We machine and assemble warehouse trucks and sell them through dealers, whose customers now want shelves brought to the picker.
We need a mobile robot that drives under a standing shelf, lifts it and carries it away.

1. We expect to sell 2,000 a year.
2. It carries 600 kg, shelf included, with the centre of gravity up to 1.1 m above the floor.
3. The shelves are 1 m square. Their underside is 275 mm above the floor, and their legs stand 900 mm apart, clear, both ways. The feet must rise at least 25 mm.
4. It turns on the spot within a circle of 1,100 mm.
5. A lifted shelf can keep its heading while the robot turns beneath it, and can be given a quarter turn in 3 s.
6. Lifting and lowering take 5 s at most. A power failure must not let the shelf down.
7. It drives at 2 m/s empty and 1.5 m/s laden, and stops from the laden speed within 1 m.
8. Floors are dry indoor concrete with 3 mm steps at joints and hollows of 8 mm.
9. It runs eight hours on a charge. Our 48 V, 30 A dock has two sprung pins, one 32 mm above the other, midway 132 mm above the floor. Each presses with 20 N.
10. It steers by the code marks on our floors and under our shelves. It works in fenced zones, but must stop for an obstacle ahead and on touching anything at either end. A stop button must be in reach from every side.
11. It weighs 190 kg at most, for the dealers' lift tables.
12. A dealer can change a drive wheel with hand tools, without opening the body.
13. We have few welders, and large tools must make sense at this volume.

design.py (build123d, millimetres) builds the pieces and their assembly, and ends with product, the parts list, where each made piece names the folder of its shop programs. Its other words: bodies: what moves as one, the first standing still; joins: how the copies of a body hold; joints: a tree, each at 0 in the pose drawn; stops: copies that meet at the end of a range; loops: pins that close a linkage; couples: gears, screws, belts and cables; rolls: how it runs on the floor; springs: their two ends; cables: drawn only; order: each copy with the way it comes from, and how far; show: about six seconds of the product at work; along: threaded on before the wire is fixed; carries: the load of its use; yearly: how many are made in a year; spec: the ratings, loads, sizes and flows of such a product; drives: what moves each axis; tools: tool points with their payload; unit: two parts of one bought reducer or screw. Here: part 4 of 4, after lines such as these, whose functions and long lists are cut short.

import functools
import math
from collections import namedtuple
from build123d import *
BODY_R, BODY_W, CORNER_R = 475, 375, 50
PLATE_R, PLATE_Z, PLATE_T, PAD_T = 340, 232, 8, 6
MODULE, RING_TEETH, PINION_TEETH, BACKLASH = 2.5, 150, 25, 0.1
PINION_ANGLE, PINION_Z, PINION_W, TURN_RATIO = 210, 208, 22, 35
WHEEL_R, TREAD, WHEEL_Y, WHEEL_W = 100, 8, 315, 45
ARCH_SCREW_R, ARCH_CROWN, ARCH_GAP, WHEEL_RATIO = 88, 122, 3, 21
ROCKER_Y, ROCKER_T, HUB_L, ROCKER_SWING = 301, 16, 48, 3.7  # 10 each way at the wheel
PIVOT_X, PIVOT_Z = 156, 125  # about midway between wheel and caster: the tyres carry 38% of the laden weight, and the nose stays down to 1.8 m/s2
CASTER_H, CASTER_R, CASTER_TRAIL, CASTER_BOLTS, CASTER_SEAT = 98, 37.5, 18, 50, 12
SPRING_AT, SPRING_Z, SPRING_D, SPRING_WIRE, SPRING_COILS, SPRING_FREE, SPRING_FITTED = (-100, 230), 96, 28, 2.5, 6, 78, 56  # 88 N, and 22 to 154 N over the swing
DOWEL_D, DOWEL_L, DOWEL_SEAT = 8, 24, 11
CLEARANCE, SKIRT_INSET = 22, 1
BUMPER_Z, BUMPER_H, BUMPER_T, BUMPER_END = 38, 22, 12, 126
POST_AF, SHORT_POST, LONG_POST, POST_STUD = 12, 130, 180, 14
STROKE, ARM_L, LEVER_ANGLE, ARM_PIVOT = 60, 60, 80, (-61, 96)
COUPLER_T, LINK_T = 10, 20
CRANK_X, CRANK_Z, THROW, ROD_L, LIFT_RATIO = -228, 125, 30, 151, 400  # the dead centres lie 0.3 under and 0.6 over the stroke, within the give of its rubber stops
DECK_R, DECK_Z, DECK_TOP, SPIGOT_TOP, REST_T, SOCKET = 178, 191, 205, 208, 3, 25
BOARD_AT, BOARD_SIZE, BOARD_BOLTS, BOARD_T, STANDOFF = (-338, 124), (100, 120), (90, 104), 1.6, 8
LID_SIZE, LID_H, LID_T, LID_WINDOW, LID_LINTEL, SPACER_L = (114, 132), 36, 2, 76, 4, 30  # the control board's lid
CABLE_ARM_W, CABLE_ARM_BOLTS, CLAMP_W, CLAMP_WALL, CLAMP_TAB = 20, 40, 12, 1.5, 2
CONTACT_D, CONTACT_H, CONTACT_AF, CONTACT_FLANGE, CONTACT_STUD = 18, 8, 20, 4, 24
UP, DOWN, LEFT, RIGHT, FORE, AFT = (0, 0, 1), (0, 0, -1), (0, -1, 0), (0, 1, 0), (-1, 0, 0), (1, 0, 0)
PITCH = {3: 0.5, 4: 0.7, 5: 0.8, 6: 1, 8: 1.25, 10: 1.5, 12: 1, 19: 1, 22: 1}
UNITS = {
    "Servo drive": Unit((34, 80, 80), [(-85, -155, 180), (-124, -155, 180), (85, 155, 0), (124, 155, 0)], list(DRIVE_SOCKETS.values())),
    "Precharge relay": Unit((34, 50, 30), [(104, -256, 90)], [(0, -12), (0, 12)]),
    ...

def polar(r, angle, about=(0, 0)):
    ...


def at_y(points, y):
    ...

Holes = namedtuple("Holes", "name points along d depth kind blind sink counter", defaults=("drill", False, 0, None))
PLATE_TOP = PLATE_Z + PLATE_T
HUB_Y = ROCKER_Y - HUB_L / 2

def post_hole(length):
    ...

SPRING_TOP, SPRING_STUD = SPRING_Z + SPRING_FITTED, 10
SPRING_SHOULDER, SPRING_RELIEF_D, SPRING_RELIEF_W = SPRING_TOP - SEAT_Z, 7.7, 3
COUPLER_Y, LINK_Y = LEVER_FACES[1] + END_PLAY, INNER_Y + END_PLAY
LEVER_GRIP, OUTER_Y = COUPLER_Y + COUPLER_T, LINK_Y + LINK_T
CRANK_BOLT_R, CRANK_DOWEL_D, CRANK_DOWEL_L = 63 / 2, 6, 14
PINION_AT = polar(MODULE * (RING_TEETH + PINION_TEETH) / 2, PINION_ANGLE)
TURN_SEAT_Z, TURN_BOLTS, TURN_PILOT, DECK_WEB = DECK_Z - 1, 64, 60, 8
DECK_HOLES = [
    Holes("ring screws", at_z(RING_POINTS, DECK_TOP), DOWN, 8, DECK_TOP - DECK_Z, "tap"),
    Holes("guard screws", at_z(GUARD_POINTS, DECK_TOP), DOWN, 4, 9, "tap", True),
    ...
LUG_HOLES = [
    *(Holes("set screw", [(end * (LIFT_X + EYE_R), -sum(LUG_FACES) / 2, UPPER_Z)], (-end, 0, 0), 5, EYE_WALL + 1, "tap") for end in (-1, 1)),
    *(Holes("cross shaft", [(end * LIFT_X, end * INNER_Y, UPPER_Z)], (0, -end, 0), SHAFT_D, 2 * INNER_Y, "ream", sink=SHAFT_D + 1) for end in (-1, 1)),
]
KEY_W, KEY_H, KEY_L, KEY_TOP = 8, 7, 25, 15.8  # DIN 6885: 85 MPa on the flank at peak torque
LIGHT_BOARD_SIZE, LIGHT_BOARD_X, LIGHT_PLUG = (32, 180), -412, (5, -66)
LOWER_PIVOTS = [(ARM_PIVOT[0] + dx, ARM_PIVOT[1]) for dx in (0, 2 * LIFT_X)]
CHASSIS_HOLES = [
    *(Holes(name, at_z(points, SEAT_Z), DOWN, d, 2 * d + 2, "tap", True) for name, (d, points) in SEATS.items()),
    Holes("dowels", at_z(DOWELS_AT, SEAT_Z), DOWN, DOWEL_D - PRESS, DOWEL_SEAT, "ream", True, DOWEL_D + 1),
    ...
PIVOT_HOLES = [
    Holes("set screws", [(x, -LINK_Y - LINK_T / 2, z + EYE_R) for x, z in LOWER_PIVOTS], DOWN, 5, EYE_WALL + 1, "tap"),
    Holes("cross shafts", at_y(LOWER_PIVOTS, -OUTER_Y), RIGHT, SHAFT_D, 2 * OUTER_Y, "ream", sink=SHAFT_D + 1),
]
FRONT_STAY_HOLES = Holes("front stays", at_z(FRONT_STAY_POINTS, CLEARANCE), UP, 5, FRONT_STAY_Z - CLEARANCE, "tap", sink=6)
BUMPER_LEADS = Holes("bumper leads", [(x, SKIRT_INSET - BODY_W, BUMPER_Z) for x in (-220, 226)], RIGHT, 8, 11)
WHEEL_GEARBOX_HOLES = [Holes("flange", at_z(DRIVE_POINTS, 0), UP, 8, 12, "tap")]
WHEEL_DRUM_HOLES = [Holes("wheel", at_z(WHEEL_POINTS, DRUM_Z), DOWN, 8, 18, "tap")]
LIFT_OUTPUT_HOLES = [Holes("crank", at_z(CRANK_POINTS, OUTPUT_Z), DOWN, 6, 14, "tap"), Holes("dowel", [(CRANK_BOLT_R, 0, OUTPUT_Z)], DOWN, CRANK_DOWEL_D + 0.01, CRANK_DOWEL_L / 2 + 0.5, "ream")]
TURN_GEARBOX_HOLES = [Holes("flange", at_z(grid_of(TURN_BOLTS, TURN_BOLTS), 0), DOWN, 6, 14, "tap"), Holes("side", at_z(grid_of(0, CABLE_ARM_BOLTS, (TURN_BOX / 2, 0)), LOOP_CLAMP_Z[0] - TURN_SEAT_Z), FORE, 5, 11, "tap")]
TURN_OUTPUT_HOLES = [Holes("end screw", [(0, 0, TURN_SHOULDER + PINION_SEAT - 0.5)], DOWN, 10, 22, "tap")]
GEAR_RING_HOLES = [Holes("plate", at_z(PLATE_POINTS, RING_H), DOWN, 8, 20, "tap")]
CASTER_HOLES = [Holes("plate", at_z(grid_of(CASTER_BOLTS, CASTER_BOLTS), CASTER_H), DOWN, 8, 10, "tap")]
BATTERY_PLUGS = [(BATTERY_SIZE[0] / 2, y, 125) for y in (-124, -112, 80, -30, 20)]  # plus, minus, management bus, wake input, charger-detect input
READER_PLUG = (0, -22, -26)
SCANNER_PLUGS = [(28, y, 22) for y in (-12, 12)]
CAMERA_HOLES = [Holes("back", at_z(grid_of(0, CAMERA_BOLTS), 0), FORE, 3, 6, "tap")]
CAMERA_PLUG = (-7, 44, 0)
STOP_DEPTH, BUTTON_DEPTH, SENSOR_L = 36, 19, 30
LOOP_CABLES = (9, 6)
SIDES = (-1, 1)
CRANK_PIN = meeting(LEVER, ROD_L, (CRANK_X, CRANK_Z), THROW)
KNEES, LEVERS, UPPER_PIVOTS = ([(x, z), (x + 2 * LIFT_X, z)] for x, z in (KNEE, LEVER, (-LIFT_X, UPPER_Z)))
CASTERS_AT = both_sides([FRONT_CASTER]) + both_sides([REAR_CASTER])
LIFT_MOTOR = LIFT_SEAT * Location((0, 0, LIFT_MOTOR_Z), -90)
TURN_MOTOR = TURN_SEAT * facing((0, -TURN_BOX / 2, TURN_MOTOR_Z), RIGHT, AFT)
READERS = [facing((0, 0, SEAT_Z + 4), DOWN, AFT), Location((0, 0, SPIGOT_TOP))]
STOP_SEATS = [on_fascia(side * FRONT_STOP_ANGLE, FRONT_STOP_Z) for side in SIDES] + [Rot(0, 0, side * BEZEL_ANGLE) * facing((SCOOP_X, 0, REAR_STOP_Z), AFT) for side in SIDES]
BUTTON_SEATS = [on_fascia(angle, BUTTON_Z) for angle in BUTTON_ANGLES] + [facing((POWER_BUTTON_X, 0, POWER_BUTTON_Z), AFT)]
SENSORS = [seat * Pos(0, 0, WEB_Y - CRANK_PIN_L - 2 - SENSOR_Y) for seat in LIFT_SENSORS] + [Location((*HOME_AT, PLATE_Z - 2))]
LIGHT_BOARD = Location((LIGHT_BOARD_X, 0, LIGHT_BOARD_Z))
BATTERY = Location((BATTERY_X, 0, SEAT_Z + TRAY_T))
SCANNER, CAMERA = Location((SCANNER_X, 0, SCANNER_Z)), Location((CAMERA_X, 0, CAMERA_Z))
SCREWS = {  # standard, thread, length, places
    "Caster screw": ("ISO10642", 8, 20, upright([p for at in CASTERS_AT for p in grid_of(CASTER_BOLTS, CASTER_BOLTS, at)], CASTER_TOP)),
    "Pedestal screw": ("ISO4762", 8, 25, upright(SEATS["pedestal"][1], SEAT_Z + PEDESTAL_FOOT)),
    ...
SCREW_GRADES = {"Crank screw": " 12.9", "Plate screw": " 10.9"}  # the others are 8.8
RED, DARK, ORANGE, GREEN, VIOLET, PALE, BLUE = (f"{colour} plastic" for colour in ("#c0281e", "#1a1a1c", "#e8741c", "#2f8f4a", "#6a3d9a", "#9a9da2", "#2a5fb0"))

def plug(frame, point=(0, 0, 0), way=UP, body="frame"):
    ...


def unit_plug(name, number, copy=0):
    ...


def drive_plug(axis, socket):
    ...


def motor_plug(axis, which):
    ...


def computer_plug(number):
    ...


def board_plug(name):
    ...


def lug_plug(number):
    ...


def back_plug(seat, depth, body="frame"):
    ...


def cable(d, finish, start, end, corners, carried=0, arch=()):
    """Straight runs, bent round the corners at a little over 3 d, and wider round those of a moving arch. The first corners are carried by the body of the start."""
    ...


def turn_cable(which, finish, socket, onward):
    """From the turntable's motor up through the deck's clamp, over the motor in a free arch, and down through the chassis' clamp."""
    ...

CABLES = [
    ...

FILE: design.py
    cable(9, DARK, unit_plug("Fuse panel", 1), drive_plug("turn", "supply"), [(400, -112, 140), (400, -241, 188), (-62, -241, 188), (-114, -187, 188)]),  # supply of the turntable drive
    cable(4, PALE, back_plug(BUTTON_SEATS[3], BUTTON_DEPTH), plug(BATTERY, BATTERY_PLUGS[3], AFT), [(434, 0, 187), (381, -30, 177)]),  # power button to the battery's wake input
    cable(5, DARK, drive_plug("right", "resistor"), unit_plug("Brake resistor", 0), [(95, 187, 152), (88, 256, 152)]),  # braking resistor
    cable(5, DARK, unit_plug("Fuse panel", 3), unit_plug("Converter", 1), [(400, -88, 116), (381, -88, 199), (381, 189, 199), (248, 270, 196), (3, 270, 196), (-102, 275, 183), (-152, 270, 98)]),  # supply of the converter
    cable(4, DARK, unit_plug("Fuse panel", 2), unit_plug("Precharge relay", 0), [(400, -100, 125), (381, -111, 125), (381, -190, 76), (150, -190, 76), (146, -215, 76), (108, -215, 106), (116, -256, 106)]),  # precharge: two cores, across the contactor
    # Charging
    cable(5, RED, lug_plug(0), unit_plug("Charge relay", 0), [(411, 35, 148), (402, 51, 93)]),  # plus contact to charge relay
    cable(5, DARK, lug_plug(1), unit_plug("Fuse panel", 11), [(411, -30, 116), (411, -58, 129), (424, -76, 127)]),  # minus contact
    cable(5, RED, unit_plug("Charge relay", 3), unit_plug("Fuse panel", 4), [(386, 51, 91), (380, 51, 128), (380, -61, 128), (400, -76, 128)]),  # charge relay to its fuse
    cable(3, RED, unit_plug("Charge relay", 1), unit_plug("Wake resistor", 0), [(402, 65, 128), (413, 90, 128), (413, 162, 128)]),  # dock side of the relay to the wake resistor
    cable(3, RED, unit_plug("Wake resistor", 1), unit_plug("Recovery diode", 1), [(413, 174, 84), (440, 134, 84), (440, 90, 84), (432, 71, 84)]),  # wake resistor to the recovery diode
    cable(3, RED, unit_plug("Recovery diode", 0), plug(BATTERY, BATTERY_PLUGS[4], AFT), [(432, 57, 177), (405, 20, 177)]),  # recovery diode to the battery's charger-detect input
    # Motors
    turn_cable(0, ORANGE, "motor", [(-135, -212, 62), (-135, -212, 176), (-134, -145, 176)]),  # turntable motor and brake
    turn_cable(1, GREEN, "encoder", [(-220, -205, 62), (-132, -224, 62), (-132, -224, 168), (-124, -196, 168), (-124, -125, 168)]),  # turntable encoder
    cable(12, ORANGE, motor_plug("left", 0), drive_plug("left", "motor"), [(50, -145, 170), (-95, -145, 177)], 1),  # left wheel motor and brake
    cable(6, GREEN, motor_plug("left", 1), drive_plug("left", "encoder"), [(50, -114, 164), (-85, -125, 164)], 1),  # left wheel encoder
    cable(12, ORANGE, motor_plug("right", 0), drive_plug("right", "motor"), [(-50, 145, 170), (95, 145, 177)], 1),  # right wheel motor and brake
    cable(6, GREEN, motor_plug("right", 1), drive_plug("right", "encoder"), [(-50, 114, 164), (85, 125, 164)], 1),  # right wheel encoder
    cable(12, ORANGE, motor_plug("lift", 0), drive_plug("lift", "motor"), [(-184, 308, 190), (-41, 242, 190), (15, 242, 190), (134, 145, 190)]),  # lift motor and brake
    cable(6, GREEN, motor_plug("lift", 1), drive_plug("lift", "encoder"), [(-184, 334, 213), (-52, 218, 187), (29, 218, 187), (124, 125, 151)]),  # lift encoder
    # 24 V
    cable(5, RED, unit_plug("Converter", 0), computer_plug(7), [(-152, 246, 172), (-270, 246, 172), (-318, 246, 145), (-352, 246, 145)]),  # 24 V to the computer
    cable(5, RED, unit_plug("Converter", 2), board_plug("supply"), [(-152, 294, 169), (-272, 294, 169), (-272, 216, 107), (-310, 41, 107), (-334, -27, 138), (-365, -71, 138)]),  # 24 V to the control board
    cable(5, RED, unit_plug("Converter", 3), unit_plug("Safety controller", 8), [(-152, 318, 149), (-315, 316, 186), (-315, -238, 186), (-254, -266, 175)]),  # 24 V to the safety controller
    # Stop circuit
    cable(4, PALE, unit_plug("Contactor", 2), unit_plug("Safety controller", 13), [(400, 112, 127), (380, 112, 143), (380, -206, 135), (309, -230, 197), (5, -230, 205), (-149, -295, 210), (-191, -303, 210), (-240, -266, 200)]),  # contactor coil
    cable(4, PALE, unit_plug("Precharge relay", 1), unit_plug("Safety controller", 12), [(92, -256, 105), (92, -276, 111), (92, -280, 205), (41, -266, 187), (-31, -266, 187), (-71, -271, 203), (-140, -309, 203), (-200, -309, 192), (-240, -282, 175)]),  # precharge coil
    cable(4, PALE, back_plug(STOP_SEATS[2], STOP_DEPTH), unit_plug("Safety controller", 11), [(333, -233, 126), (319, -233, 191), (-3, -233, 191), (-31, -233, 194), (-130, -296, 209), (-160, -296, 203), (-240, -298, 203)]),  # rear left stop button
    cable(4, PALE, back_plug(STOP_SEATS[3], STOP_DEPTH), unit_plug("Safety controller", 7), [(333, 233, 126), (333, 227, 203), (-305, 210, 196), (-305, 159, 184), (-305, -203, 184), (-305, -247, 191), (-254, -282, 191)]),  # rear right stop button
    cable(4, PALE, plug(Location(), BUMPER_LEADS.points[1], RIGHT), unit_plug("Safety controller", 10), [(226, -352, 38), (226, -352, 170), (170, -271, 204), (-60, -271, 204), (-140, -314, 210), (-240, -314, 210)]),  # rear bumper
    cable(4, PALE, plug(Location(), BUMPER_LEADS.points[0], RIGHT), unit_plug("Safety controller", 5), [(-220, -363, 38), (-254, -314, 250)]),  # front bumper
    cable(4, PALE, back_plug(STOP_SEATS[0], STOP_DEPTH), unit_plug("Safety controller", 0), [(-301, -281, 109), (-268, -314, 220)]),  # front left stop button
    cable(4, PALE, board_plug("safety"), unit_plug("Safety controller", 3), [(-311, -177, 143), (-305, -200, 143), (-286, -214, 150), (-286, -240, 172), (-268, -266, 174)]),  # safety state
    cable(4, PALE, plug(SCANNER, SCANNER_PLUGS[0], AFT), unit_plug("Safety controller", 2), [(-378, -12, 122), (-378, -42, 122), (-401, -48, 134), (-402, -195, 134), (-338, -282, 152), (-268, -282, 173)]),  # scanner supply and field outputs
    cable(4, PALE, back_plug(STOP_SEATS[1], STOP_DEPTH), unit_plug("Safety controller", 1), [(-301, 281, 109), (-310, 229, 191), (-310, -247, 191), (-268, -298, 166)]),  # front right stop button
    cable(4, PALE, back_plug(BUTTON_SEATS[1], BUTTON_DEPTH), unit_plug("Safety controller", 6), [(-368, 221, 114), (-330, 226, 112), (-325, 221, 204), (-296, 221, 217), (-296, -241, 217), (-254, -298, 182)]),  # reset button
    # Buses
    cable(6, VIOLET, drive_plug("left", "bus out"), drive_plug("turn", "bus in"), [(-75, -159, 156), (-114, -173, 156)]),  # on to the turntable drive
    cable(6, VIOLET, drive_plug("right", "bus out"), drive_plug("lift", "bus in"), [(75, 159, 156), (114, 173, 156)]),  # on to the lift drive
    cable(6, VIOLET, unit_plug("Safety controller", 14), drive_plug("left", "bus in"), [(-240, -250, 214), (-175, -296, 218), (-120, -296, 218), (-90, -205, 205), (-75, -173, 165)]),  # bus and torque-off to the left wheel drive
    cable(6, VIOLET, unit_plug("Safety controller", 9), drive_plug("right", "bus in"), [(-254, -250, 186), (-296, -250, 186), (-296, 245, 186), (-64, 245, 201), (-41, 245, 201), (80, 182, 184), (75, 173, 138)]),  # bus and torque-off to the right wheel drive
    cable(4, VIOLET, board_plug("drive bus"), unit_plug("Safety controller", 4), [(-295, -160, 142), (-308, -186, 137), (-281, -212, 165), (-268, -250, 175)]),  # drive bus to the safety controller
    cable(4, VIOLET, plug(BATTERY, BATTERY_PLUGS[2], AFT), board_plug("battery bus"), [(403, 80, 177), (384, 80, 230), (392, -216, 210), (343, -259, 189), (-122, -257, 189), (-132, -302, 190), (-200, -302, 181), (-217, -329, 140), (-299, -329, 149), (-319, -232, 141), (-322, -141, 140), (-295, -106, 149)]),  # battery bus
    cable(4, VIOLET, computer_plug(2), board_plug("computer bus"), [(-324, 10, 129), (-329, -30, 143), (-329, -71, 143)]),  # computer bus
    # Control board
    cable(4, PALE, back_plug(SENSORS[2], SENSOR_L, "deck"), board_plug("home"), [(0, -88, 178), (50, -88, 178), (50, -88, 54), (-11, -88, 54), (-65, -126, 49), (-65, -211, 49), (-292, -209, 49), (-292, -209, 120), (-316, -196, 138), (-316, -160, 138), (-295, -142, 143)], 2),  # turntable home sensor
    cable(4, PALE, back_plug(SENSORS[0], SENSOR_L), board_plug("lift down"), [(-258, -76, 119), (-275, -76, 140), (-275, -44, 140), (-303, -44, 138), (-303, -100, 138), (-295, -124, 138)]),  # lift down sensor
    cable(4, PALE, back_plug(SENSORS[1], SENSOR_L), board_plug("lift up"), [(-198, -62, 119), (-228, -62, 150), (-280, -36, 150), (-311, -36, 143), (-311, -71, 143)]),  # lift up sensor
    cable(4, PALE, back_plug(BUTTON_SEATS[0], BUTTON_DEPTH), board_plug("start"), [(-346, 251, 114), (-346, 240, 90), (-404, 176, 100), (-404, 150, 125), (-402, 60, 125), (-380, 40, 110), (-380, 5, 110), (-338, -10, 143), (-338, -150, 143), (-329, -177, 143)]),  # start button
    cable(4, PALE, back_plug(BUTTON_SEATS[2], BUTTON_DEPTH), board_plug("brake release"), [(-384, 187, 114), (-382, 190, 144), (-398, 157, 144), (-398, 59, 143), (-378, 37, 143), (-378, 1, 143), (-351, -2, 143), (-352, -138, 142), (-347, -177, 135)]),  # brake release button
    cable(4, PALE, unit_plug("Charge relay", 2), board_plug("charge relay"), [(386, 65, 122), (383, -225, 196), (-120, -225, 196), (-124, -318, 196), (-200, -318, 176), (-222, -329, 156), (-292, -329, 156), (-350, -236, 143), (-362, -200, 143), (-362, -170, 143), (-362, -110, 147), (-295, -88, 147)]),  # charge relay coil
    cable(4, PALE, plug(LIGHT_BOARD, (*LIGHT_PLUG, BOARD_T + 3), AFT), board_plug("light"), [(-385, -66, 226), (-340, -66, 195), (-340, -30, 175), (-347, -30, 143), (-347, -71, 143)]),  # light board
    # Computer
    cable(4, BLUE, plug(READERS[1], READER_PLUG, LEFT, "deck"), computer_plug(0), [(0, -86, 182), (78, -65, 160), (51, -66, 53.5), (-25, -66, 53.5), (-25, -106, 64), (-110, -106, 90), (-156, -105, 51), (-304, -62, 60), (-343, -44, 66), (-342, 9, 129)], 2),  # shelf code reader
    cable(4, BLUE, plug(READERS[0], READER_PLUG, LEFT), computer_plug(6), [(0, 28, 80), (0, 64, 51), (-54, 113, 51), (-213, 113, 184), (-280, 150, 184), (-284, 238, 129), (-352, 238, 129)]),  # floor code reader
    cable(4, BLUE, plug(SCANNER, SCANNER_PLUGS[1], AFT), computer_plug(1), [(-372, 12, 122), (-342, 12, 145)]),  # scanner data
    cable(4, BLUE, plug(CAMERA, CAMERA_PLUG, RIGHT), computer_plug(3), [(-433, 68, 204), (-345, 68, 204), (-330, 10, 176), (-324, 10, 145)]),  # depth camera
    cable(4, BLUE, unit_plug("Radio", 0), computer_plug(5), [(-320, -256, 166), (-349, -216, 166), (-349, 204, 166), (-336, 236, 158), (-370, 236, 145)]),  # radio
]


# ---------------------------------------------------------------- Product


def some(name, *numbers):
    return [f"{name}-{k}" for k in numbers]


def batch(name, size, which=1):
    """The copies of the given batch, when a piece's copies are counted off in batches of that size."""
    return some(name, *range(size * (which - 1) + 1, size * which + 1))


def every(name):
    return batch(name, len(SCREWS[name][3]))


def made(material, finish, *names, **more):
    return {name: {"folder": name.lower().replace(" ", "_"), "material": material, "finish": finish, **more} for name in names}


def bought(what, material, finish, grams, **more):
    return {"bought": what, "material": material, "finish": finish, "grams": grams, **more}


def tapped(table):
    return [{"male": False, "d": h.d, "pitch": PITCH[h.d], "from": p, "to": tuple(Vector(p) + Vector(h.along) * h.depth)} for h in table if h.kind == "tap" for p in h.points]


def stud(d, start, end):
    return [{"male": True, "d": d, "pitch": PITCH[d], "from": (0, 0, start), "to": (0, 0, end)}]


def hinge(name, on, at, axis, **more):
    return {"name": name, "type": "hinge", "on": on, "moves": name, "at": at, "axis": axis, **more}


def put(names, way=UP, travel=260):
    return {"put": [names] if isinstance(names, str) else names, "from": way, "travel": travel}


def slip(names, way, travel):
    """Lowered into the robot beside its place, then pushed home."""
    return {"put": [names] if isinstance(names, str) else names, "path": [[travel * v for v in way], [0, 0, 260]]}


def group(name, *steps):
    return {"group": name, "steps": list(steps)}


def gearmotor(name, k=1):
    """The fixed parts of a gearmotor."""
    return [f"{name} {part}-{k}" for part in ("gearbox", "stator", "brake", "encoder")]


def caster(k):
    return [f"Caster {part}-{k}" for part in ("plate", "fork", "wheel")]


def in_panel(names, nut_name, seat):
    out = Plane(seat).z_dir
    return [put(names, tuple(out), 45), put(nut_name, tuple(-out), STOP_DEPTH)]


def pinned(k):
    return [slip(f"Cross shaft-{k}", LEFT, 2 * OUTER_Y + 10), slip(f"Shaft circlip-{2 * k - 1}", LEFT, 8), slip(f"Shaft circlip-{2 * k}", RIGHT, 8), locked(k, 260)]


def bushed(name):
    return group(name.lower(), put(name), put(BUSHES[name], LEFT, 30))


def locked(k, travel=30):
    return put(f"Shaft set screw-{k}", tuple(Plane(SCREWS["Shaft set screw"][3][k - 1]).z_dir), travel)


def clamped(k):
    return [put(f"{name}-{k}", AFT, 20) for name in ("Large cable clamp", "Small cable clamp", "Loop screw")]


def arm_group(k):
    """A lower arm is fitted with its pins and links on the bench, one part at a time."""
    arm, (left, right) = f"Lower arm-{k}", batch("Upper arm", 2, k)
    rod = [bushed("Connecting rod-1"), put("@connecting rod-1")] if k == 1 else []
    links = [step for name, way, clip in ((left, LEFT, 2 * k + 3), (right, RIGHT, 2 * k + 4)) for step in (bushed(name), put(f"@{name.lower()}", way, 30), put(f"Shaft circlip-{clip}", way, 10))]
    pins = [put(f"Lever pin-{k}", LEFT, 120), locked(6 + k), put(f"Cross shaft-{2 + k}", LEFT, 200), locked(2 + k)]
    return group(arm.lower(), put(arm), *(put(bush, way, 30) for bush, way in zip(BUSHES[arm], (LEFT, RIGHT))), *rod, *pins, *links)


def suspension_steps(k, hand, out, inward):
    rocker = f"{hand.title()} rocker-1"
    return [
        group(
            f"{hand} rocker",
            put(rocker),
            put(f"Rocker bush-{2 * k - 1}", inward, 30),
            put(f"Rocker bush-{2 * k}", out, 30),
            put(f"Rocker bracket-{k}", DOWN, 100),
            put(f"Rocker pin-{k}", out, 100),
            put(f"Pin circlip-{2 * k - 1}", inward, 30),
            put(f"Pin circlip-{2 * k}", out, 30),
            locked(8 + k),
            put(caster(k + 2), DOWN, 80),
            put(batch("Caster screw", 4, k + 2)),
            put([*gearmotor("Wheel", k), f"Wheel drum-{k}", f"Wheel rotor-{k}"], out),
            put(batch("Gearmotor screw", 8, k), inward),
            put(f"Wheel arch-{k}", out, 100),
            put(batch("Arch screw", 3, k), out, 100),
        ),
        put(f"@{hand} rocker"),
        put(batch("Rocker bracket screw", 4, k)),
        group(f"{hand} stop", put(f"Stop post-{k}"), put(f"Bump ring-{k}", DOWN, 90)),
        put(f"@{hand} stop"),
        group(f"{hand} wheel", put(f"Wheel hub-{k}"), put(f"Tyre-{k}", out, 60)),
        put(f"@{hand} wheel", out, 100),
        put(batch("Wheel screw", 6, k), out, 60),
    ]


HANDS = ((1, "left", -1), (2, "right", 1))
LINKS = {  # the lift's bodies, and their main pieces
    **dict(zip(("front lower arm", "rear lower arm"), batch("Lower arm", 2))),
    **dict(zip((f"{end} {hand} upper arm" for end in ("front", "rear") for hand in ("left", "right")), batch("Upper arm", 4))),
    "rod": "Connecting rod-1",
}
BUSHES = {**{name: batch("Link bush", 2, k) for k, name in enumerate(LINKS.values(), 1)}, **{f"Coupler-{k}": batch("Coupler bush", 2, k) for k in (1, 2)}}
ENDS = ((1, "front"), (2, "rear"))
CASTER_NAMES = ("front left", "front right", "rear left", "rear right")
YELLOW, BLACK, GREY, IRON = "#f2cb05 plastic", "#1e1e20 plastic", "#66666c", "#8a8d92 paint"
WHEEL_DRIVE = "planetary wheel gearbox 21:1 with servo motor 48 V 750 W, brake and encoder"
LIFT_DRIVE = "planetary flange gearbox 400:1, 270 Nm, with servo motor 48 V 750 W, brake and encoder"
TURN_DRIVE = "right-angle planetary gearbox 35:1 with servo motor 48 V 400 W, brake and encoder"
SLEWING_RING = "sealed four-point slewing bearing 256 x 380 x 28, outer gear module 2.5, 150 teeth"
CASTER = "twin-wheel swivel castor 75 mm, 450 kg"
CRANK_BALL_BEARING = "sealed ball bearing 61817-2RS 85 x 110 x 13, C0 20 kN"
STOP_BUTTON = "emergency stop switch 22 mm, two NC contacts, 24 V 2 A"
PUSH_BUTTON = "push button switch 19 mm, 24 V 2 A"

product = {
    "name": "Shelf-lifting mobile robot, 600 kg",
    "yearly": 2000,
    "pieces": {
        **made("aluminium A356", "#1e1e20 paint", "Chassis", threads=tapped([*CHASSIS_HOLES, *PIVOT_HOLES, FRONT_STAY_HOLES])),  # the A356 castings are in temper T6
        **made("aluminium A356", "aluminium", "Deck", threads=tapped(DECK_HOLES + LUG_HOLES)),
        **made("aluminium A356", "aluminium", "Guide tower"),
        **made("PC-ABS", YELLOW, "Front cover", "Rear cover"),
        **made("ABS", BLACK, "Fascia", "Stop bezel", "Wheel arch", "Board lid"),
        **made("PC-ABS V0", BLACK, "Charge panel"),
        **made("ABS", GREY + " plastic", "Inner disc"),
        **made("PC", "#b4601e plastic", "Light lens"),
        **made("PC", "#15151a plastic", "Camera window"),
        **made("ductile iron", IRON, "Left rocker", "Right rocker", "Rocker bracket", "Lower arm", "Gear pedestal"),
        **made("ductile iron", "#1e1e20 paint", "Wheel hub"),
        **made("TPU", "#2c2c2e plastic", "Tyre"),
        **made("structural steel S355", GREY + " paint", "Turntable plate"),
        **made("structural steel S355", "zinc steel", "Upper arm", "Connecting rod", "Coupler", "Panel stay", "Contact stay", "Cable stay", "Cable arm", "Nose bearer"),
        **made("alloy steel 42CrMo4", "blackened steel", "Cross shaft", "Lever pin", "Rocker pin", "Crank disc"),
        **made("case-hardening steel 16MnCr5", "blackened steel", "Pinion"),
        **made("hardened shaft steel", "steel", "Guide post"),  # the shafting is sold ground to h6
        **made("free-cutting steel 11SMnPb30", "zinc steel", "Short post", "Long post", "Stop post", threads=stud(8, 0, -POST_STUD)),
        **made("free-cutting steel 11SMnPb30", "zinc steel", "Spring post", threads=stud(8, 0, -POST_STUD) + stud(SPRING_STUD, SPRING_SHOULDER, SHORT_POST) + tapped([post_hole(SHORT_POST)])),
        **made("phenolic laminate", "#5a3a22 plastic", "Contact carrier"),
        **made("spring steel", "blackened steel", "Rocker spring"),
        **made("rubber NBR", "#5a5a60 plastic", "Pad"),
        **made("rubber NBR", "black rubber", "Rest pad", "Stop ring", "Bump ring"),
        **made("foam", "black rubber", "Battery cushion"),
        **made("steel DC01", "zinc steel", "Gear guard", "Battery tray", "Battery strap", "Board tray", "Cable duct", "Cross duct", "Scanner bracket", "Sensor bracket"),
        **made("steel DC01", "#1e1e20 paint", "Camera bracket"),
        **made("brass C360", "silver", "Charge contact", threads=stud(6, 0, -CONTACT_STUD)),
        **made("FR4", "green plastic", "Control board", "Light board"),
        "Wheel gearbox": bought(WHEEL_DRIVE, "steel", "#2a2a2c paint", 3300, threads=tapped(WHEEL_GEARBOX_HOLES)),
        "Wheel drum": bought(WHEEL_DRIVE, "steel", "#1e1e20 paint", 2400, threads=tapped(WHEEL_DRUM_HOLES)),
        "Lift gearbox": bought(LIFT_DRIVE, "steel", "aluminium", 5600),
        "Lift output": bought(LIFT_DRIVE, "steel", "steel", 1700, threads=tapped(LIFT_OUTPUT_HOLES)),
        "Turn gearbox": bought(TURN_DRIVE, "steel", "aluminium", 2700, threads=tapped(TURN_GEARBOX_HOLES)),
        "Turn output": bought(TURN_DRIVE, "steel", "steel", 600, threads=tapped(TURN_OUTPUT_HOLES)),
        **{
            f"{name} {part}": bought(what, "steel", finish, weight)
            for name, what, grams in (("Wheel", WHEEL_DRIVE, (3200, 1400, 800, 200)), ("Lift", LIFT_DRIVE, (1800, 900, 550, 150)), ("Turn", TURN_DRIVE, (900, 400, 350, 100)))
            for part, finish, weight in zip(("stator", "rotor", "brake", "encoder"), ("#2a2a2c paint", "steel", "#4a4a4e paint", "black plastic"), grams)
        },
        "Slewing inner ring": bought(SLEWING_RING, "steel", "steel", 5000),
        "Slewing gear ring": bought(SLEWING_RING, "steel", "blackened steel", 5100, threads=tapped(GEAR_RING_HOLES)),
        "Caster plate": bought(CASTER, "steel", "zinc steel", 420, threads=tapped(CASTER_HOLES)),
        "Caster fork": bought(CASTER, "steel", "zinc steel", 360),
        "Caster wheel": bought(CASTER, "polyurethane", "#3a3028 plastic", 720),
        "Link bush": bought("PTFE-lined plain bearing bush ISO 3547 20 x 23 x 20", "bronze", "bronze", 15),
        "Coupler bush": bought("PTFE-lined plain bearing bush ISO 3547 20 x 23 x 10", "bronze", "bronze", 8),
        "Rocker bush": bought("PTFE-lined plain bearing bush ISO 3547 25 x 28 x 20", "bronze", "bronze", 19),
        "Guide bush": bought("dry polymer plain bearing bush 25 x 28 x 30, bore E10 when pressed in", "PA6-GF30", "#55585c plastic", 6),
        "Grommet": bought("rubber cable sleeve grommet 4 x 8 x 6", "rubber", "black rubber", 0.3),
        "Crank bearing inner ring": bought(CRANK_BALL_BEARING, "bearing steel 100Cr6", "steel", 120),
        "Crank bearing outer ring": bought(CRANK_BALL_BEARING, "bearing steel 100Cr6", "steel", 150),  # it floats: the gearbox locates the crank
        **{name: {"bought": f"ISO2338 {DOWEL_D}x{DOWEL_L}"} for name in ("Pedestal dowel", "Bracket dowel")},
        "Crank dowel": {"bought": f"ISO2338 {CRANK_DOWEL_D}x{CRANK_DOWEL_L}"},
        "Retaining nut": {"bought": f"ISO7040 M{SPRING_STUD}"},
        "Lid spacer": bought(f"hexagon spacer M3 x {SPACER_L}, male and female", "brass", "chrome", 6, threads=stud(3, 0, -6) + tapped([Holes("", [(0, 0, SPACER_L)], DOWN, 3, 8, "tap")])),
        **{f"{size} cable clamp": bought(f"rubber-lined P-clip DIN 3016 {d} x {CLAMP_W}", "steel", "zinc steel", 4) for size, d in zip(("Large", "Small"), LOOP_CABLES)},
        "Pinion key": bought(f"parallel key DIN 6885 B {KEY_W} x {KEY_H} x {KEY_L}", "steel", "steel", 11),
        "Screw cap": bought("push-in cover cap for an 11 mm hole", "LDPE", YELLOW, 0.3),
        "Cable clip": bought("twin cable clamp 2 x 4 mm", "PA6", "black plastic", 1),
        "Shaft circlip": bought("circlip DIN 471 20 x 1.2", "spring steel", "blackened steel", 1.3, flexible=True),
        "Pin circlip": bought("circlip DIN 471 25 x 1.2", "spring steel", "blackened steel", 1.9, flexible=True),
        "Buffer": bought("rubber buffer 20 x 15 with M6 stud", "rubber", "black rubber", 12, threads=stud(6, 0, -10)),
        "Post washer": bought("plain wide washer 5.3 x 30 x 1.5", "steel", "zinc steel", 8),
        **{name: bought("plain wide washer ISO 7093 10.5 x 30 x 2.5", "steel", "zinc steel", 12) for name in ("Guide washer", "Pinion washer", "Retaining washer")},
        "Bumper": bought("self-adhesive safety switch edge 22 x 12, 24 V, cut to length", "rubber EPDM", "black rubber", 300),
        "Battery": bought("LiFePO4 battery pack 48 V 30 Ah with management board, charger-detect input, protection and thermistors", "steel", "#565c66 paint", 16000),
        "Servo drive": bought("servo drive 48 V 26 A, 60 A peak, CANopen, brake output, brake chopper, safe torque off", "aluminium", "#3a3d42 paint", 600),
        "Fuse panel": bought("fuse panel 58 V with 80 A main fuse, branch fuses, shunt and minus bus", "PBT-GF30", "black plastic", 300),
        "Contactor": bought("main contactor 48 V 100 A, coil 24 V", "PBT-GF30", "#d8d8d0 plastic", 350),
        "Charge relay": bought("charge relay 60 V 40 A, coil 24 V", "PBT-GF30", "black plastic", 60),
        "Recovery diode": bought("rectifier diode module 200 V 6 A, insulated base", "PBT-GF30", "black plastic", 30),
        "Wake resistor": bought("aluminium-housed resistor 470 ohm 10 W", "aluminium", "aluminium", 12),
        "Precharge relay": bought("precharge module 48 V with relay and 22 ohm resistor, coil 24 V", "PBT-GF30", "black plastic", 90),
        "Brake resistor": bought("aluminium-housed braking resistor 2.2 ohm 50 W, 1.5 kJ a pulse", "aluminium", "aluminium", 60),
        "Converter": bought("DC/DC converter 48 V to 24 V, 120 W", "aluminium", "aluminium", 320),
        "Safety controller": bought("two-channel safety controller 24 V 4 W", "PC", "#d9b820 plastic", 300),
        "Radio": bought("Wi-Fi client radio 24 V 3 W with aerial", "aluminium", "#3a3d42 paint", 120),
        "Computer": bought("fanless navigation computer 24 V 15 W", "aluminium", "#3a3d42 paint", 550),
        "Code reader": bought("code-reading camera with ring light, 24 V 4 W", "aluminium", "#b9bcc0 paint", 220),
        "Scanner": bought("laser obstacle scanner 24 V 3 W", "PC", "black plastic", 250),
        "Depth camera": bought("depth camera 90 x 25 x 25, USB 5 V 2 W", "aluminium", "#3a3d42 paint", 75, threads=tapped(CAMERA_HOLES)),
        "Position sensor": bought("inductive sensor M12 x 1, 4 mm, 24 V", "brass", "chrome", 25, threads=stud(12, 0, 2 - SENSOR_L)),
        "Stop switch": bought(STOP_BUTTON, "PA6", YELLOW, 30, threads=stud(22, 0, -16)),
        "Stop knob": bought(STOP_BUTTON, "PA6", "#d42a2a plastic", 10),
        "Stop nut": bought("ring nut M22 x 1", "PA6", "black plastic", 2, threads=tapped([Holes("", [(0, 0, 0)], UP, 22, 5, "tap")])),

        **{name: bought(f"{colour} {PUSH_BUTTON}", "stainless steel", finish, 20, threads=stud(19, 0, -14)) for name, colour, finish in (("Start button", "green", "#1f9a6a plastic"), ("Reset button", "red", "#8a3036 plastic"), ("Brake release button", "black", "#38383c plastic"), ("Power button", "plain", "chrome"))},
        "Button nut": bought("panel nut M19 x 1", "brass", "chrome", 3, threads=tapped([Holes("", [(0, 0, 0)], UP, 19, 3, "tap")])),
        "Sensor nut": {"bought": "ISO4035 M12x1"},
        "Contact washer": {"bought": "ISO7089 M6"},
        "Contact nut": {"bought": "ISO4032 M6", "material": "brass", "finish": "brass"},
        "Spring washer": {"bought": "DIN137 M6"},
        "Cable lug": bought("crimp ring terminal DIN 46234 M6, 6 mm2", "copper", "silver", 2),
        "Standoff": {"bought": "STANDOFF M3x8"},  # self-clinching; its flush head is left off
        "Clinch nut": {"bought": "CLINCH M4"},
        **{name: {"bought": f"{standard} {'M' * (standard != 'TAPPING')}{d}x{length}{SCREW_GRADES.get(name, '')}", "finish": "blackened steel" if name.split()[0] in ("Wheel", "Arch", "Pad", "Plate", "Disc", "Crank") else "zinc steel"} for name, (standard, d, length, _) in SCREWS.items()},
    },
    "bodies": {
        "frame": ["Chassis-1"],
        **{f"{hand} rocker": [f"{hand.title()} rocker-1", *gearmotor("Wheel", k), f"Wheel arch-{k}", f"Caster plate-{k + 2}", *batch("Rocker bush", 2, k), *batch("Caster screw", 4, k + 2), *batch("Gearmotor screw", 8, k), *batch("Arch screw", 3, k)] for k, hand, _ in HANDS},
        **{f"{hand} wheel": [f"Wheel hub-{k}", f"Tyre-{k}", f"Wheel drum-{k}", *batch("Wheel screw", 6, k)] for k, hand, _ in HANDS},
        **{f"{hand} rotor": [f"Wheel rotor-{k}"] for k, hand, _ in HANDS},
        **{f"{name} swivel": [f"Caster fork-{k}"] for k, name in enumerate(CASTER_NAMES, 1)},
        **{f"{name} caster": [f"Caster wheel-{k}"] for k, name in enumerate(CASTER_NAMES, 1)},
        "lift crank": ["Crank disc-1", "Crank dowel-1", "Lift output-1", "Crank bearing inner ring-1", "Shaft circlip-17", *every("Crank screw")],
        "lift rotor": ["Lift rotor-1"],
        **{body: [name, *BUSHES[name]] for body, name in LINKS.items() if "lower" not in body},
        **{f"{end} lower arm": [f"Lower arm-{k}", *BUSHES[f"Lower arm-{k}"], f"Cross shaft-{2 + k}", f"Lever pin-{k}", *batch("Shaft circlip", 2, 2 + k), *batch("Shaft circlip", 2, 6 + k), *some("Shaft set screw", 2 + k, 6 + k)] for k, end in ENDS},
        **{f"{hand} coupler": [f"Coupler-{k}", *BUSHES[f"Coupler-{k}"]] for k, hand, _ in HANDS},
        "deck": ["Deck-1", *some("Shaft set screw", 5, 6), *some("Cross shaft", 5, 6), *batch("Shaft circlip", 4, 3), *some("Guide post", 1, 2), *some("Guide washer", 1, 2), *some("Stop ring", 1, 2), *every("Guide stop screw"), *every("Guide screw"), *gearmotor("Turn"), *every("Turn gear screw"), "Cable arm-1", *every("Cable arm screw"), "Large cable clamp-1", "Small cable clamp-1", "Loop screw-1", "Gear guard-1", *every("Guard screw"), "Slewing inner ring-1", *every("Ring screw"), "Code reader-2", *batch("Reader screw", 4, 2), "Position sensor-3", "Sensor nut-5"],
        "turntable": ["Turntable plate-1", "Slewing gear ring-1", "Inner disc-1", *batch("Pad", 4), *every("Plate screw"), *every("Pad screw"), *every("Disc screw")],
        "pinion": ["Pinion-1", "Turn output-1", "Pinion key-1", "Pinion washer-1", "Pinion screw-1"],
        "turn rotor": ["Turn rotor-1"],
    },
    "joins": [
        *([bush, name, "press"] for name, bushes in BUSHES.items() for bush in bushes),
        *([bush, f"{hand.title()} rocker-1", "press"] for k, hand, _ in HANDS for bush in batch("Rocker bush", 2, k)),
        *([pin, "Chassis-1", "press"] for pin in batch("Pedestal dowel", 2) + batch("Bracket dowel", 4)),
        ["Crank bearing inner ring-1", "Crank disc-1", "press"],
        ["Crank dowel-1", "Crank disc-1", "press"],
        *([guide, "Deck-1", "press"] for guide in batch("Guide post", 2)),
        *([cap, cover_name, "press"] for k, cover_name in enumerate(("Front cover-1", "Rear cover-1"), 1) for cap in batch("Screw cap", 2, k)),
        *([f"Guide bush-{k}", f"Guide tower-{k}", "press"] for k in (1, 2)),
        *([standoff, f"Board tray-{k}", "press"] for k in (1, 2) for standoff in batch("Standoff", 4, k)),
        *([f"Clinch nut-{k}", "Scanner bracket-1", "press"] for k in (1, 2)),
        *([clip, f"Cross shaft-{k}", "snap"] for k in range(1, 7) for clip in batch("Shaft circlip", 2, k)),
        *([clip, f"Lever pin-{k}", "snap"] for k in (1, 2) for clip in batch("Shaft circlip", 2, 6 + k)),
        ["Shaft circlip-17", "Crank disc-1", "snap"],
        *([clip, f"Rocker pin-{k}", "snap"] for k in (1, 2) for clip in batch("Pin circlip", 2, k)),
        *([f"Tyre-{k}", f"Wheel hub-{k}", "overmould"] for k in (1, 2)),
        *([f"Rest pad-{k}", f"Guide tower-{k}", "glue"] for k in (1, 2)),
        *([f"Stop ring-{k}", f"Guide washer-{k}", "glue"] for k in (1, 2)),
        *([f"Bump ring-{k}", f"Stop post-{k}", "glue"] for k in (1, 2)),
        *([cushion, f"Battery strap-{k}", "glue"] for k in (1, 2) for cushion in some("Battery cushion", k, k + 2)),
        *([f"Grommet-{k}", "Chassis-1", "press"] for k in (1, 2)),
        *([f"Bumper-{k}", "Chassis-1", "glue"] for k in (1, 2)),
        *([pad, "Turntable plate-1", "glue"] for pad in batch("Pad", 4)),
        *([pane, "Front cover-1", "glue"] for pane in ("Light lens-1", "Camera window-1")),
    ],
    "joints": [
        *(hinge(f"{hand} rocker", "frame", (PIVOT_X, side * HUB_Y, PIVOT_Z), RIGHT, range=[-ROCKER_SWING, ROCKER_SWING], holds_by="load") for _, hand, side in HANDS),
        *(hinge(f"{hand} wheel", f"{hand} rocker", (0, side * (WHEEL_Y + WHEEL_W / 2), WHEEL_R), LEFT) for _, hand, side in HANDS),
        *(hinge(f"{hand} rotor", f"{hand} rocker", (0, side * HUB_Y, WHEEL_R), LEFT) for _, hand, side in HANDS),
        *(hinge(f"{name} swivel", on, (*at, CASTER_H - 16), UP) for name, on, at in zip(CASTER_NAMES, ("frame", "frame", "left rocker", "right rocker"), CASTERS_AT)),
        *(hinge(f"{name} caster", f"{name} swivel", (x + CASTER_TRAIL, y, CASTER_R), LEFT) for name, (x, y) in zip(CASTER_NAMES, CASTERS_AT)),
        {"name": "lift", "type": "slide", "on": "frame", "moves": "deck", "at": (0, 0, DECK_TOP), "axis": UP, "range": [0, STROKE]},  # the gap under the raised plate has no guard: the robot is for fenced zones
        hinge("lift crank", "frame", (CRANK_X, 0, CRANK_Z), LEFT),
        hinge("lift rotor", "frame", tuple(LIFT_MOTOR.position), LEFT),
        hinge("rod", "lift crank", *at_y([CRANK_PIN], 0), LEFT),
        *(hinge(f"{end} lower arm", "frame", at, LEFT) for end, at in zip(("front", "rear"), at_y(LOWER_PIVOTS, 0))),
        *(hinge(f"{end} {hand} upper arm", "deck", at_y(UPPER_PIVOTS, side * (LINK_Y + LINK_T / 2))[k - 1], LEFT) for k, end in ENDS for _, hand, side in HANDS),
        *(hinge(f"{hand} coupler", "front lower arm", at_y(LEVERS, side * (COUPLER_Y + COUPLER_T / 2))[0], LEFT) for _, hand, side in HANDS),
        hinge("turntable", "deck", (0, 0, DECK_TOP + 15), UP),
        hinge("pinion", "deck", (*PINION_AT, TURN_SEAT_Z), UP),
        hinge("turn rotor", "deck", tuple(TURN_MOTOR.position), RIGHT),
    ],
    "loops": [
        {"between": ["rod", "front lower arm"], "at": at_y(LEVERS, 0)[0], "axis": LEFT},
        *({"between": [f"{hand} coupler", "rear lower arm"], "at": at_y(LEVERS, side * (COUPLER_Y + COUPLER_T / 2))[1], "axis": LEFT} for _, hand, side in HANDS),
        *({"between": [f"{end} {hand} upper arm", f"{end} lower arm"], "at": at_y(KNEES, side * (LINK_Y + LINK_T / 2))[k - 1], "axis": LEFT} for k, end in ENDS for _, hand, side in HANDS),
    ],
    "stops": [
        {"joint": "lift", "at": 0, "between": ["Deck-1", "Rest pad-1"]},
        {"joint": "lift", "at": STROKE, "between": ["Stop ring-1", "Guide tower-1"]},
        *({"joint": f"{hand} rocker", "at": end * ROCKER_SWING, "between": [f"{hand.title()} rocker-1", f"{stop}-{k}"]} for k, hand, _ in HANDS for end, stop in zip(SIDES, ("Buffer", "Bump ring"))),
    ],
    "couples": [
        *({"follows": f"{hand} rotor", "drive": f"{hand} wheel", "ratio": -WHEEL_RATIO, "between": [f"Wheel rotor-{k}", f"Wheel drum-{k}"], "unit": True} for k, hand, _ in HANDS),
        {"follows": "lift rotor", "drive": "lift crank", "ratio": LIFT_RATIO, "between": ["Lift rotor-1", "Lift output-1"], "unit": True},
        {"follows": "pinion", "drive": "turntable", "ratio": -RING_TEETH / PINION_TEETH, "between": ["Pinion-1", "Slewing gear ring-1"]},
        {"follows": "turn rotor", "drive": "pinion", "ratio": TURN_RATIO, "between": ["Turn rotor-1", "Turn output-1"], "unit": True},
    ],
    "springs": [{"copy": f"Rocker spring-{k}", "from": [f"{hand} rocker", (SPRING_AT[0], side * SPRING_AT[1], SPRING_Z)], "to": ["frame", (SPRING_AT[0], side * SPRING_AT[1], SPRING_TOP)]} for k, hand, side in HANDS],
    "drives": [
        *({"joint": f"{hand} wheel", "by": [f"Wheel stator-{k}", f"Wheel rotor-{k}"], "rated": 39, "peak": 110, "speed": 1146, "brake": True} for k, hand, _ in HANDS),  # 2 m/s empty; rated torque up to the laden 1.5 m/s
        {"joint": "lift", "by": ["Lift stator-1", "Lift rotor-1"], "rated": 6700, "peak": 10000, "speed": 17, "brake": True},  # 270 Nm at the crank's worst angle, less friction; mean speed
        {"joint": "turntable", "by": ["Turn stator-1", "Turn rotor-1"], "rated": 240, "peak": 480, "speed": 85, "brake": True},
    ],
    "tools": [{"on": "Turntable plate-1", "at": (0, 0, PLATE_TOP + PAD_T), "payload_kg": 600}],
    "carries": [{"on": batch("Pad", 4), "newtons": 5900}],
    "rolls": {"along": FORE, "wheels": [*([f"{hand} wheel", f"Tyre-{k}"] for k, hand, _ in HANDS), *([f"{name} caster", f"Caster wheel-{k}"] for k, name in enumerate(CASTER_NAMES, 1))]},
    # Rails:
    #   48 V, 80 A: battery, main fuse and shunt in the fuse panel, 16 mm2. The dock charges at 30 A through the charge relay and its own fuse, 6 mm2.
    #     Nothing bridges the relay, so opening it ends a charge. From its dock side the wake resistor and the recovery diode feed only the charger-detect input of the battery's
    #     management board, which then switches the pack's reserve on for the robot to start and close the relay. Into a dead short that is 0.12 A: 7 W in the resistor, 0.1 W in the diode.
    #   48 V drives, 80 A: main fuse, contactor, four branch fuses; 2 x 4 mm2 to the wheel and lift drives (45 A peak), 2 x 2.5 mm2 to the turntable's.
    #     The precharge relay fills the drives' capacitors before the contactor closes. What the pack can't take in braking, the right wheel drive chops into the resistor.
    #   24 V, 5 A: converter, to computer, control board and safety controller, and on through the bus cables to the drives' logic and the brakes.
    #   5 V, 1 A and 3.3 V, 0.5 A: regulators on the control board.
    # On and off: the power button (grey) closes the wake input of the battery's management board, which feeds it and switches the pack's output.
    # Motors: each of the four has its servo drive; the orange cable carries phases and brake, the green one the encoder.
    # Stop circuit: four stop buttons, two bumpers, the scanner's field outputs and the reset button are inputs of the safety controller (grey). It has the drives
    #   brake, then takes their torque off by two pairs in its two violet cables (left wheel and turntable, right wheel and lift) and opens the contactor; the brakes then close.
    # Control board (grey): start and brake release buttons, safety state, lift and home sensors, charge relay, light board; CAN is violet.
    # Computer (blue, power and data in one cable): floor and shelf code readers, depth camera, radio, and the scanner's data. There is no fan.
    # Cables that run from end to end cross the wheel motors in the two ducts, those from side to side lie in the cross duct or pass behind the battery.
    # Of the four to the deck, the turntable motor's two (drag-chain grade) take up the stroke in an arch between two clamps; the two thin ones hang in loops from the clip on the floor.
    # The ties that hold the cables to ducts and posts, and the plugs' shells, are left off
    "cables": CABLES,
    "order": [
        put("Chassis-1"),
        put(caster(1), DOWN, 90),
        put(caster(2), DOWN, 90),
        put(batch("Caster screw", 8)),
        put([*batch("Buffer", 2), *batch("Bracket dowel", 4), "Code reader-1", "Cable clip-1"]),
        put([*batch("Reader screw", 4), every("Unit screw")[-1]]),
        group("crank", put("Crank disc-1"), put("Crank dowel-1", RIGHT, 20), put(["Crank bearing inner ring-1", "Crank bearing outer ring-1"], LEFT, 50)),
        group("lift drive", put([*gearmotor("Lift"), "Lift output-1", "Lift rotor-1"]), put("@crank", LEFT, 20), put(every("Crank screw"), LEFT, 50), put("Gear pedestal-1", LEFT, 80), put(every("Lift gear screw"), RIGHT, 320)),
        arm_group(1),
        group("lift", put("@lift drive"), put("@lower arm-1", LEFT, 60), put("Shaft circlip-17", LEFT, 20)),
        put(some("Pedestal dowel", 1, 2)),
        put("@lift"),
        put(every("Pedestal screw")),
        *pinned(1),
        arm_group(2),
        put("@lower arm-2"),
        *pinned(2),
        *(step for k, way in ((1, LEFT), (2, RIGHT)) for step in (bushed(f"Coupler-{k}"), slip(f"@coupler-{k}", way, 17), slip(some("Shaft circlip", 12 + k, 14 + k), way, 8))),
        *(step for k in (1, 2) for step in (group(f"guide {k}", put(f"Guide tower-{k}"), put(f"Guide bush-{k}"), put(f"Rest pad-{k}")), put(f"@guide {k}"))),
        put(every("Tower screw")),
        put([*batch("Servo drive", 4), "Precharge relay-1", "Brake resistor-1"]),
        put(batch("Unit screw", 12)),
        group("sensors", put("Sensor bracket-1"), put(some("Position sensor", 1, 2), LEFT, 30), put(some("Sensor nut", 1, 3), RIGHT, 30), put(some("Sensor nut", 2, 4), LEFT, 50)),
        put("@sensors"),
        put(batch("Bracket screw", 2)),
        *suspension_steps(1, "left", LEFT, RIGHT),
        *suspension_steps(2, "right", RIGHT, LEFT),
        group("turn drive", put([*gearmotor("Turn"), "Turn output-1", "Turn rotor-1"]), put("Pinion key-1", (*polar(-1, PINION_ANGLE), 0), 20), put("Cable arm-1", AFT, 20), put(every("Cable arm screw"), AFT, 20), *clamped(1)),
        group("deck", put("Deck-1"), put(some("Guide post", 1, 2), DOWN, 40), put(every("Guide screw")), put("@turn drive", DOWN, 60), put(every("Turn gear screw")), put(["Code reader-2", "Position sensor-3"]), put([*batch("Reader screw", 4, 2), "Sensor nut-5"])),
        put("@deck"),
        slip("Cross shaft-5", LEFT, 255),
        slip("Cross shaft-6", RIGHT, 255),
        put(some("Shaft circlip", 9, 11), LEFT, 8),
        put(some("Shaft circlip", 10, 12), RIGHT, 8),
        locked(5),
        locked(6),
        *(step for k in (1, 2) for step in (group(f"top stop {k}", put(f"Guide washer-{k}"), put(f"Stop ring-{k}")), put(f"@top stop {k}", DOWN, 70))),
        put(every("Guide stop screw"), DOWN, 80),
        put("Gear guard-1"),
        put(every("Guard screw")),
        put(["Slewing inner ring-1", "Slewing gear ring-1"]),
        put(every("Ring screw")),
        put("Pinion-1"),
        put("Pinion washer-1"),
        put("Pinion screw-1"),
        put(batch("Panel stay", 2, 2)),
        put(batch("Stay screw", 4, 3)),
        put([f"{name}-1" for name in list(UNITS)[3:]]),
        put(every("Unit screw")[12:-1]),
        put([*batch("Short post", 12), *batch("Long post", 4), *batch("Spring post", 2)]),
        *(put(batch(name, 2)) for name in ("Rocker spring", "Retaining washer", "Retaining nut")),
        put(batch("Post washer", 4)),
        put(some("Cable duct", 1, 2)),
        put(batch("Duct screw", 4)),
        *(step for k in (1, 2) for step in (group(f"tray {k}", put(f"Board tray-{k}"), put(batch("Standoff", 4, k), DOWN, 20)), slip(f"@tray {k}", FORE, 14))),
        put(every("Tray screw")),
        put("Control board-1"),
        put(batch("Lid spacer", 4)),
        put("Board lid-1"),
        slip("Computer-1", RIGHT, 8),
        put(every("Board screw")),
        put("Cross duct-1"),
        put(some("Duct screw", 5, 6)),
        group("scanner", put("Scanner bracket-1"), put(some("Clinch nut", 1, 2), DOWN, 60), put("Scanner-1"), put(every("Scanner screw"))),
        put("@scanner"),
        put(some("Bracket screw", 3, 4)),
        put([*batch("Panel stay", 2), "Contact stay-1", "Cable stay-1"]),
        put(batch("Stay screw", 8)),
        *clamped(2),
        group("contacts", put("Contact carrier-1"), put(some("Charge contact", 1, 2), AFT, 40), *(put(batch(name, 2, k), FORE, 30) for name, k in (("Contact washer", 1), ("Contact nut", 1), ("Cable lug", 1), ("Spring washer", 1), ("Contact nut", 2)))),
        slip("@contacts", AFT, 2),
        put(every("Carrier screw"), AFT, 70),
        put("Battery tray-1"),
        put("Battery-1"),
        *(step for k in (1, 2) for step in (group(f"strap {k}", put(f"Battery strap-{k}"), put(some("Battery cushion", k, k + 2), DOWN)), put(f"@strap {k}"))),
        put(every("Battery screw")),
        group("fascia", put("Fascia-1"), *(step for k, name in enumerate(("Start", "Reset", "Brake release")) for step in in_panel(f"{name} button-1", f"Button nut-{k + 1}", BUTTON_SEATS[k]))),
        put("@fascia"),
        group("camera", put("Camera bracket-1"), put("Depth camera-1", FORE, 20), put(every("Camera screw"), AFT, 20)),
        put("@camera"),
        put(every("Fascia screw")),
        *(step for k in (1, 2) for step in in_panel([f"Stop switch-{k}", f"Stop knob-{k}"], f"Stop nut-{k}", STOP_SEATS[k - 1])),
        put("Nose bearer-1"),
        put(every("Bearer screw")),
        put(batch("Stop bezel", 2)),
        *(step for k in (3, 4) for step in in_panel([f"Stop switch-{k}", f"Stop knob-{k}"], f"Stop nut-{k}", STOP_SEATS[k - 1])),
        group("charge port", put("Charge panel-1"), *in_panel("Power button-1", "Button nut-4", BUTTON_SEATS[3])),
        slip("@charge port", AFT, 14),
        put(every("Panel screw")),
        put(some("Grommet", 1, 2), LEFT, 20),
        put("Bumper-1", FORE, 400),
        put("Bumper-2", AFT, 400),
        group("front cover", put("Front cover-1"), put("Light lens-1", DOWN), put("Camera window-1", DOWN), put("Light board-1", DOWN), put(every("Light board screw"), DOWN)),
        put("@front cover"),
        put("Rear cover-1"),
        put(every("Cover screw")),
        put(batch("Screw cap", 4)),
        put("Turntable plate-1"),
        put(every("Plate screw")),
        put(["Inner disc-1", *batch("Pad", 4)]),
        put([*every("Disc screw"), *every("Pad screw")]),
    ],
    "show": [
        {"move": {"roll": 600}, "seconds": 1.5},
        {"move": {"lift": STROKE}, "seconds": 3.6, "steady": True},
        {"move": {"turntable": 90}, "seconds": 2.2},
        {"move": {"roll": 0}, "seconds": 2.2},  # the bare robot only: under a lifted shelf the drives refuse to reverse
        {"move": {"lift": 0}, "seconds": 3.6, "steady": True},
    ],
    "spec": {"grams": 173000, "size": [2 * (BODY_R + BUMPER_T - SKIRT_INSET), 2 * (BODY_W + BUMPER_T - SKIRT_INSET), PLATE_TOP + PAD_T], "volts": 48, "watts": 144, "run_hours": 8},
}
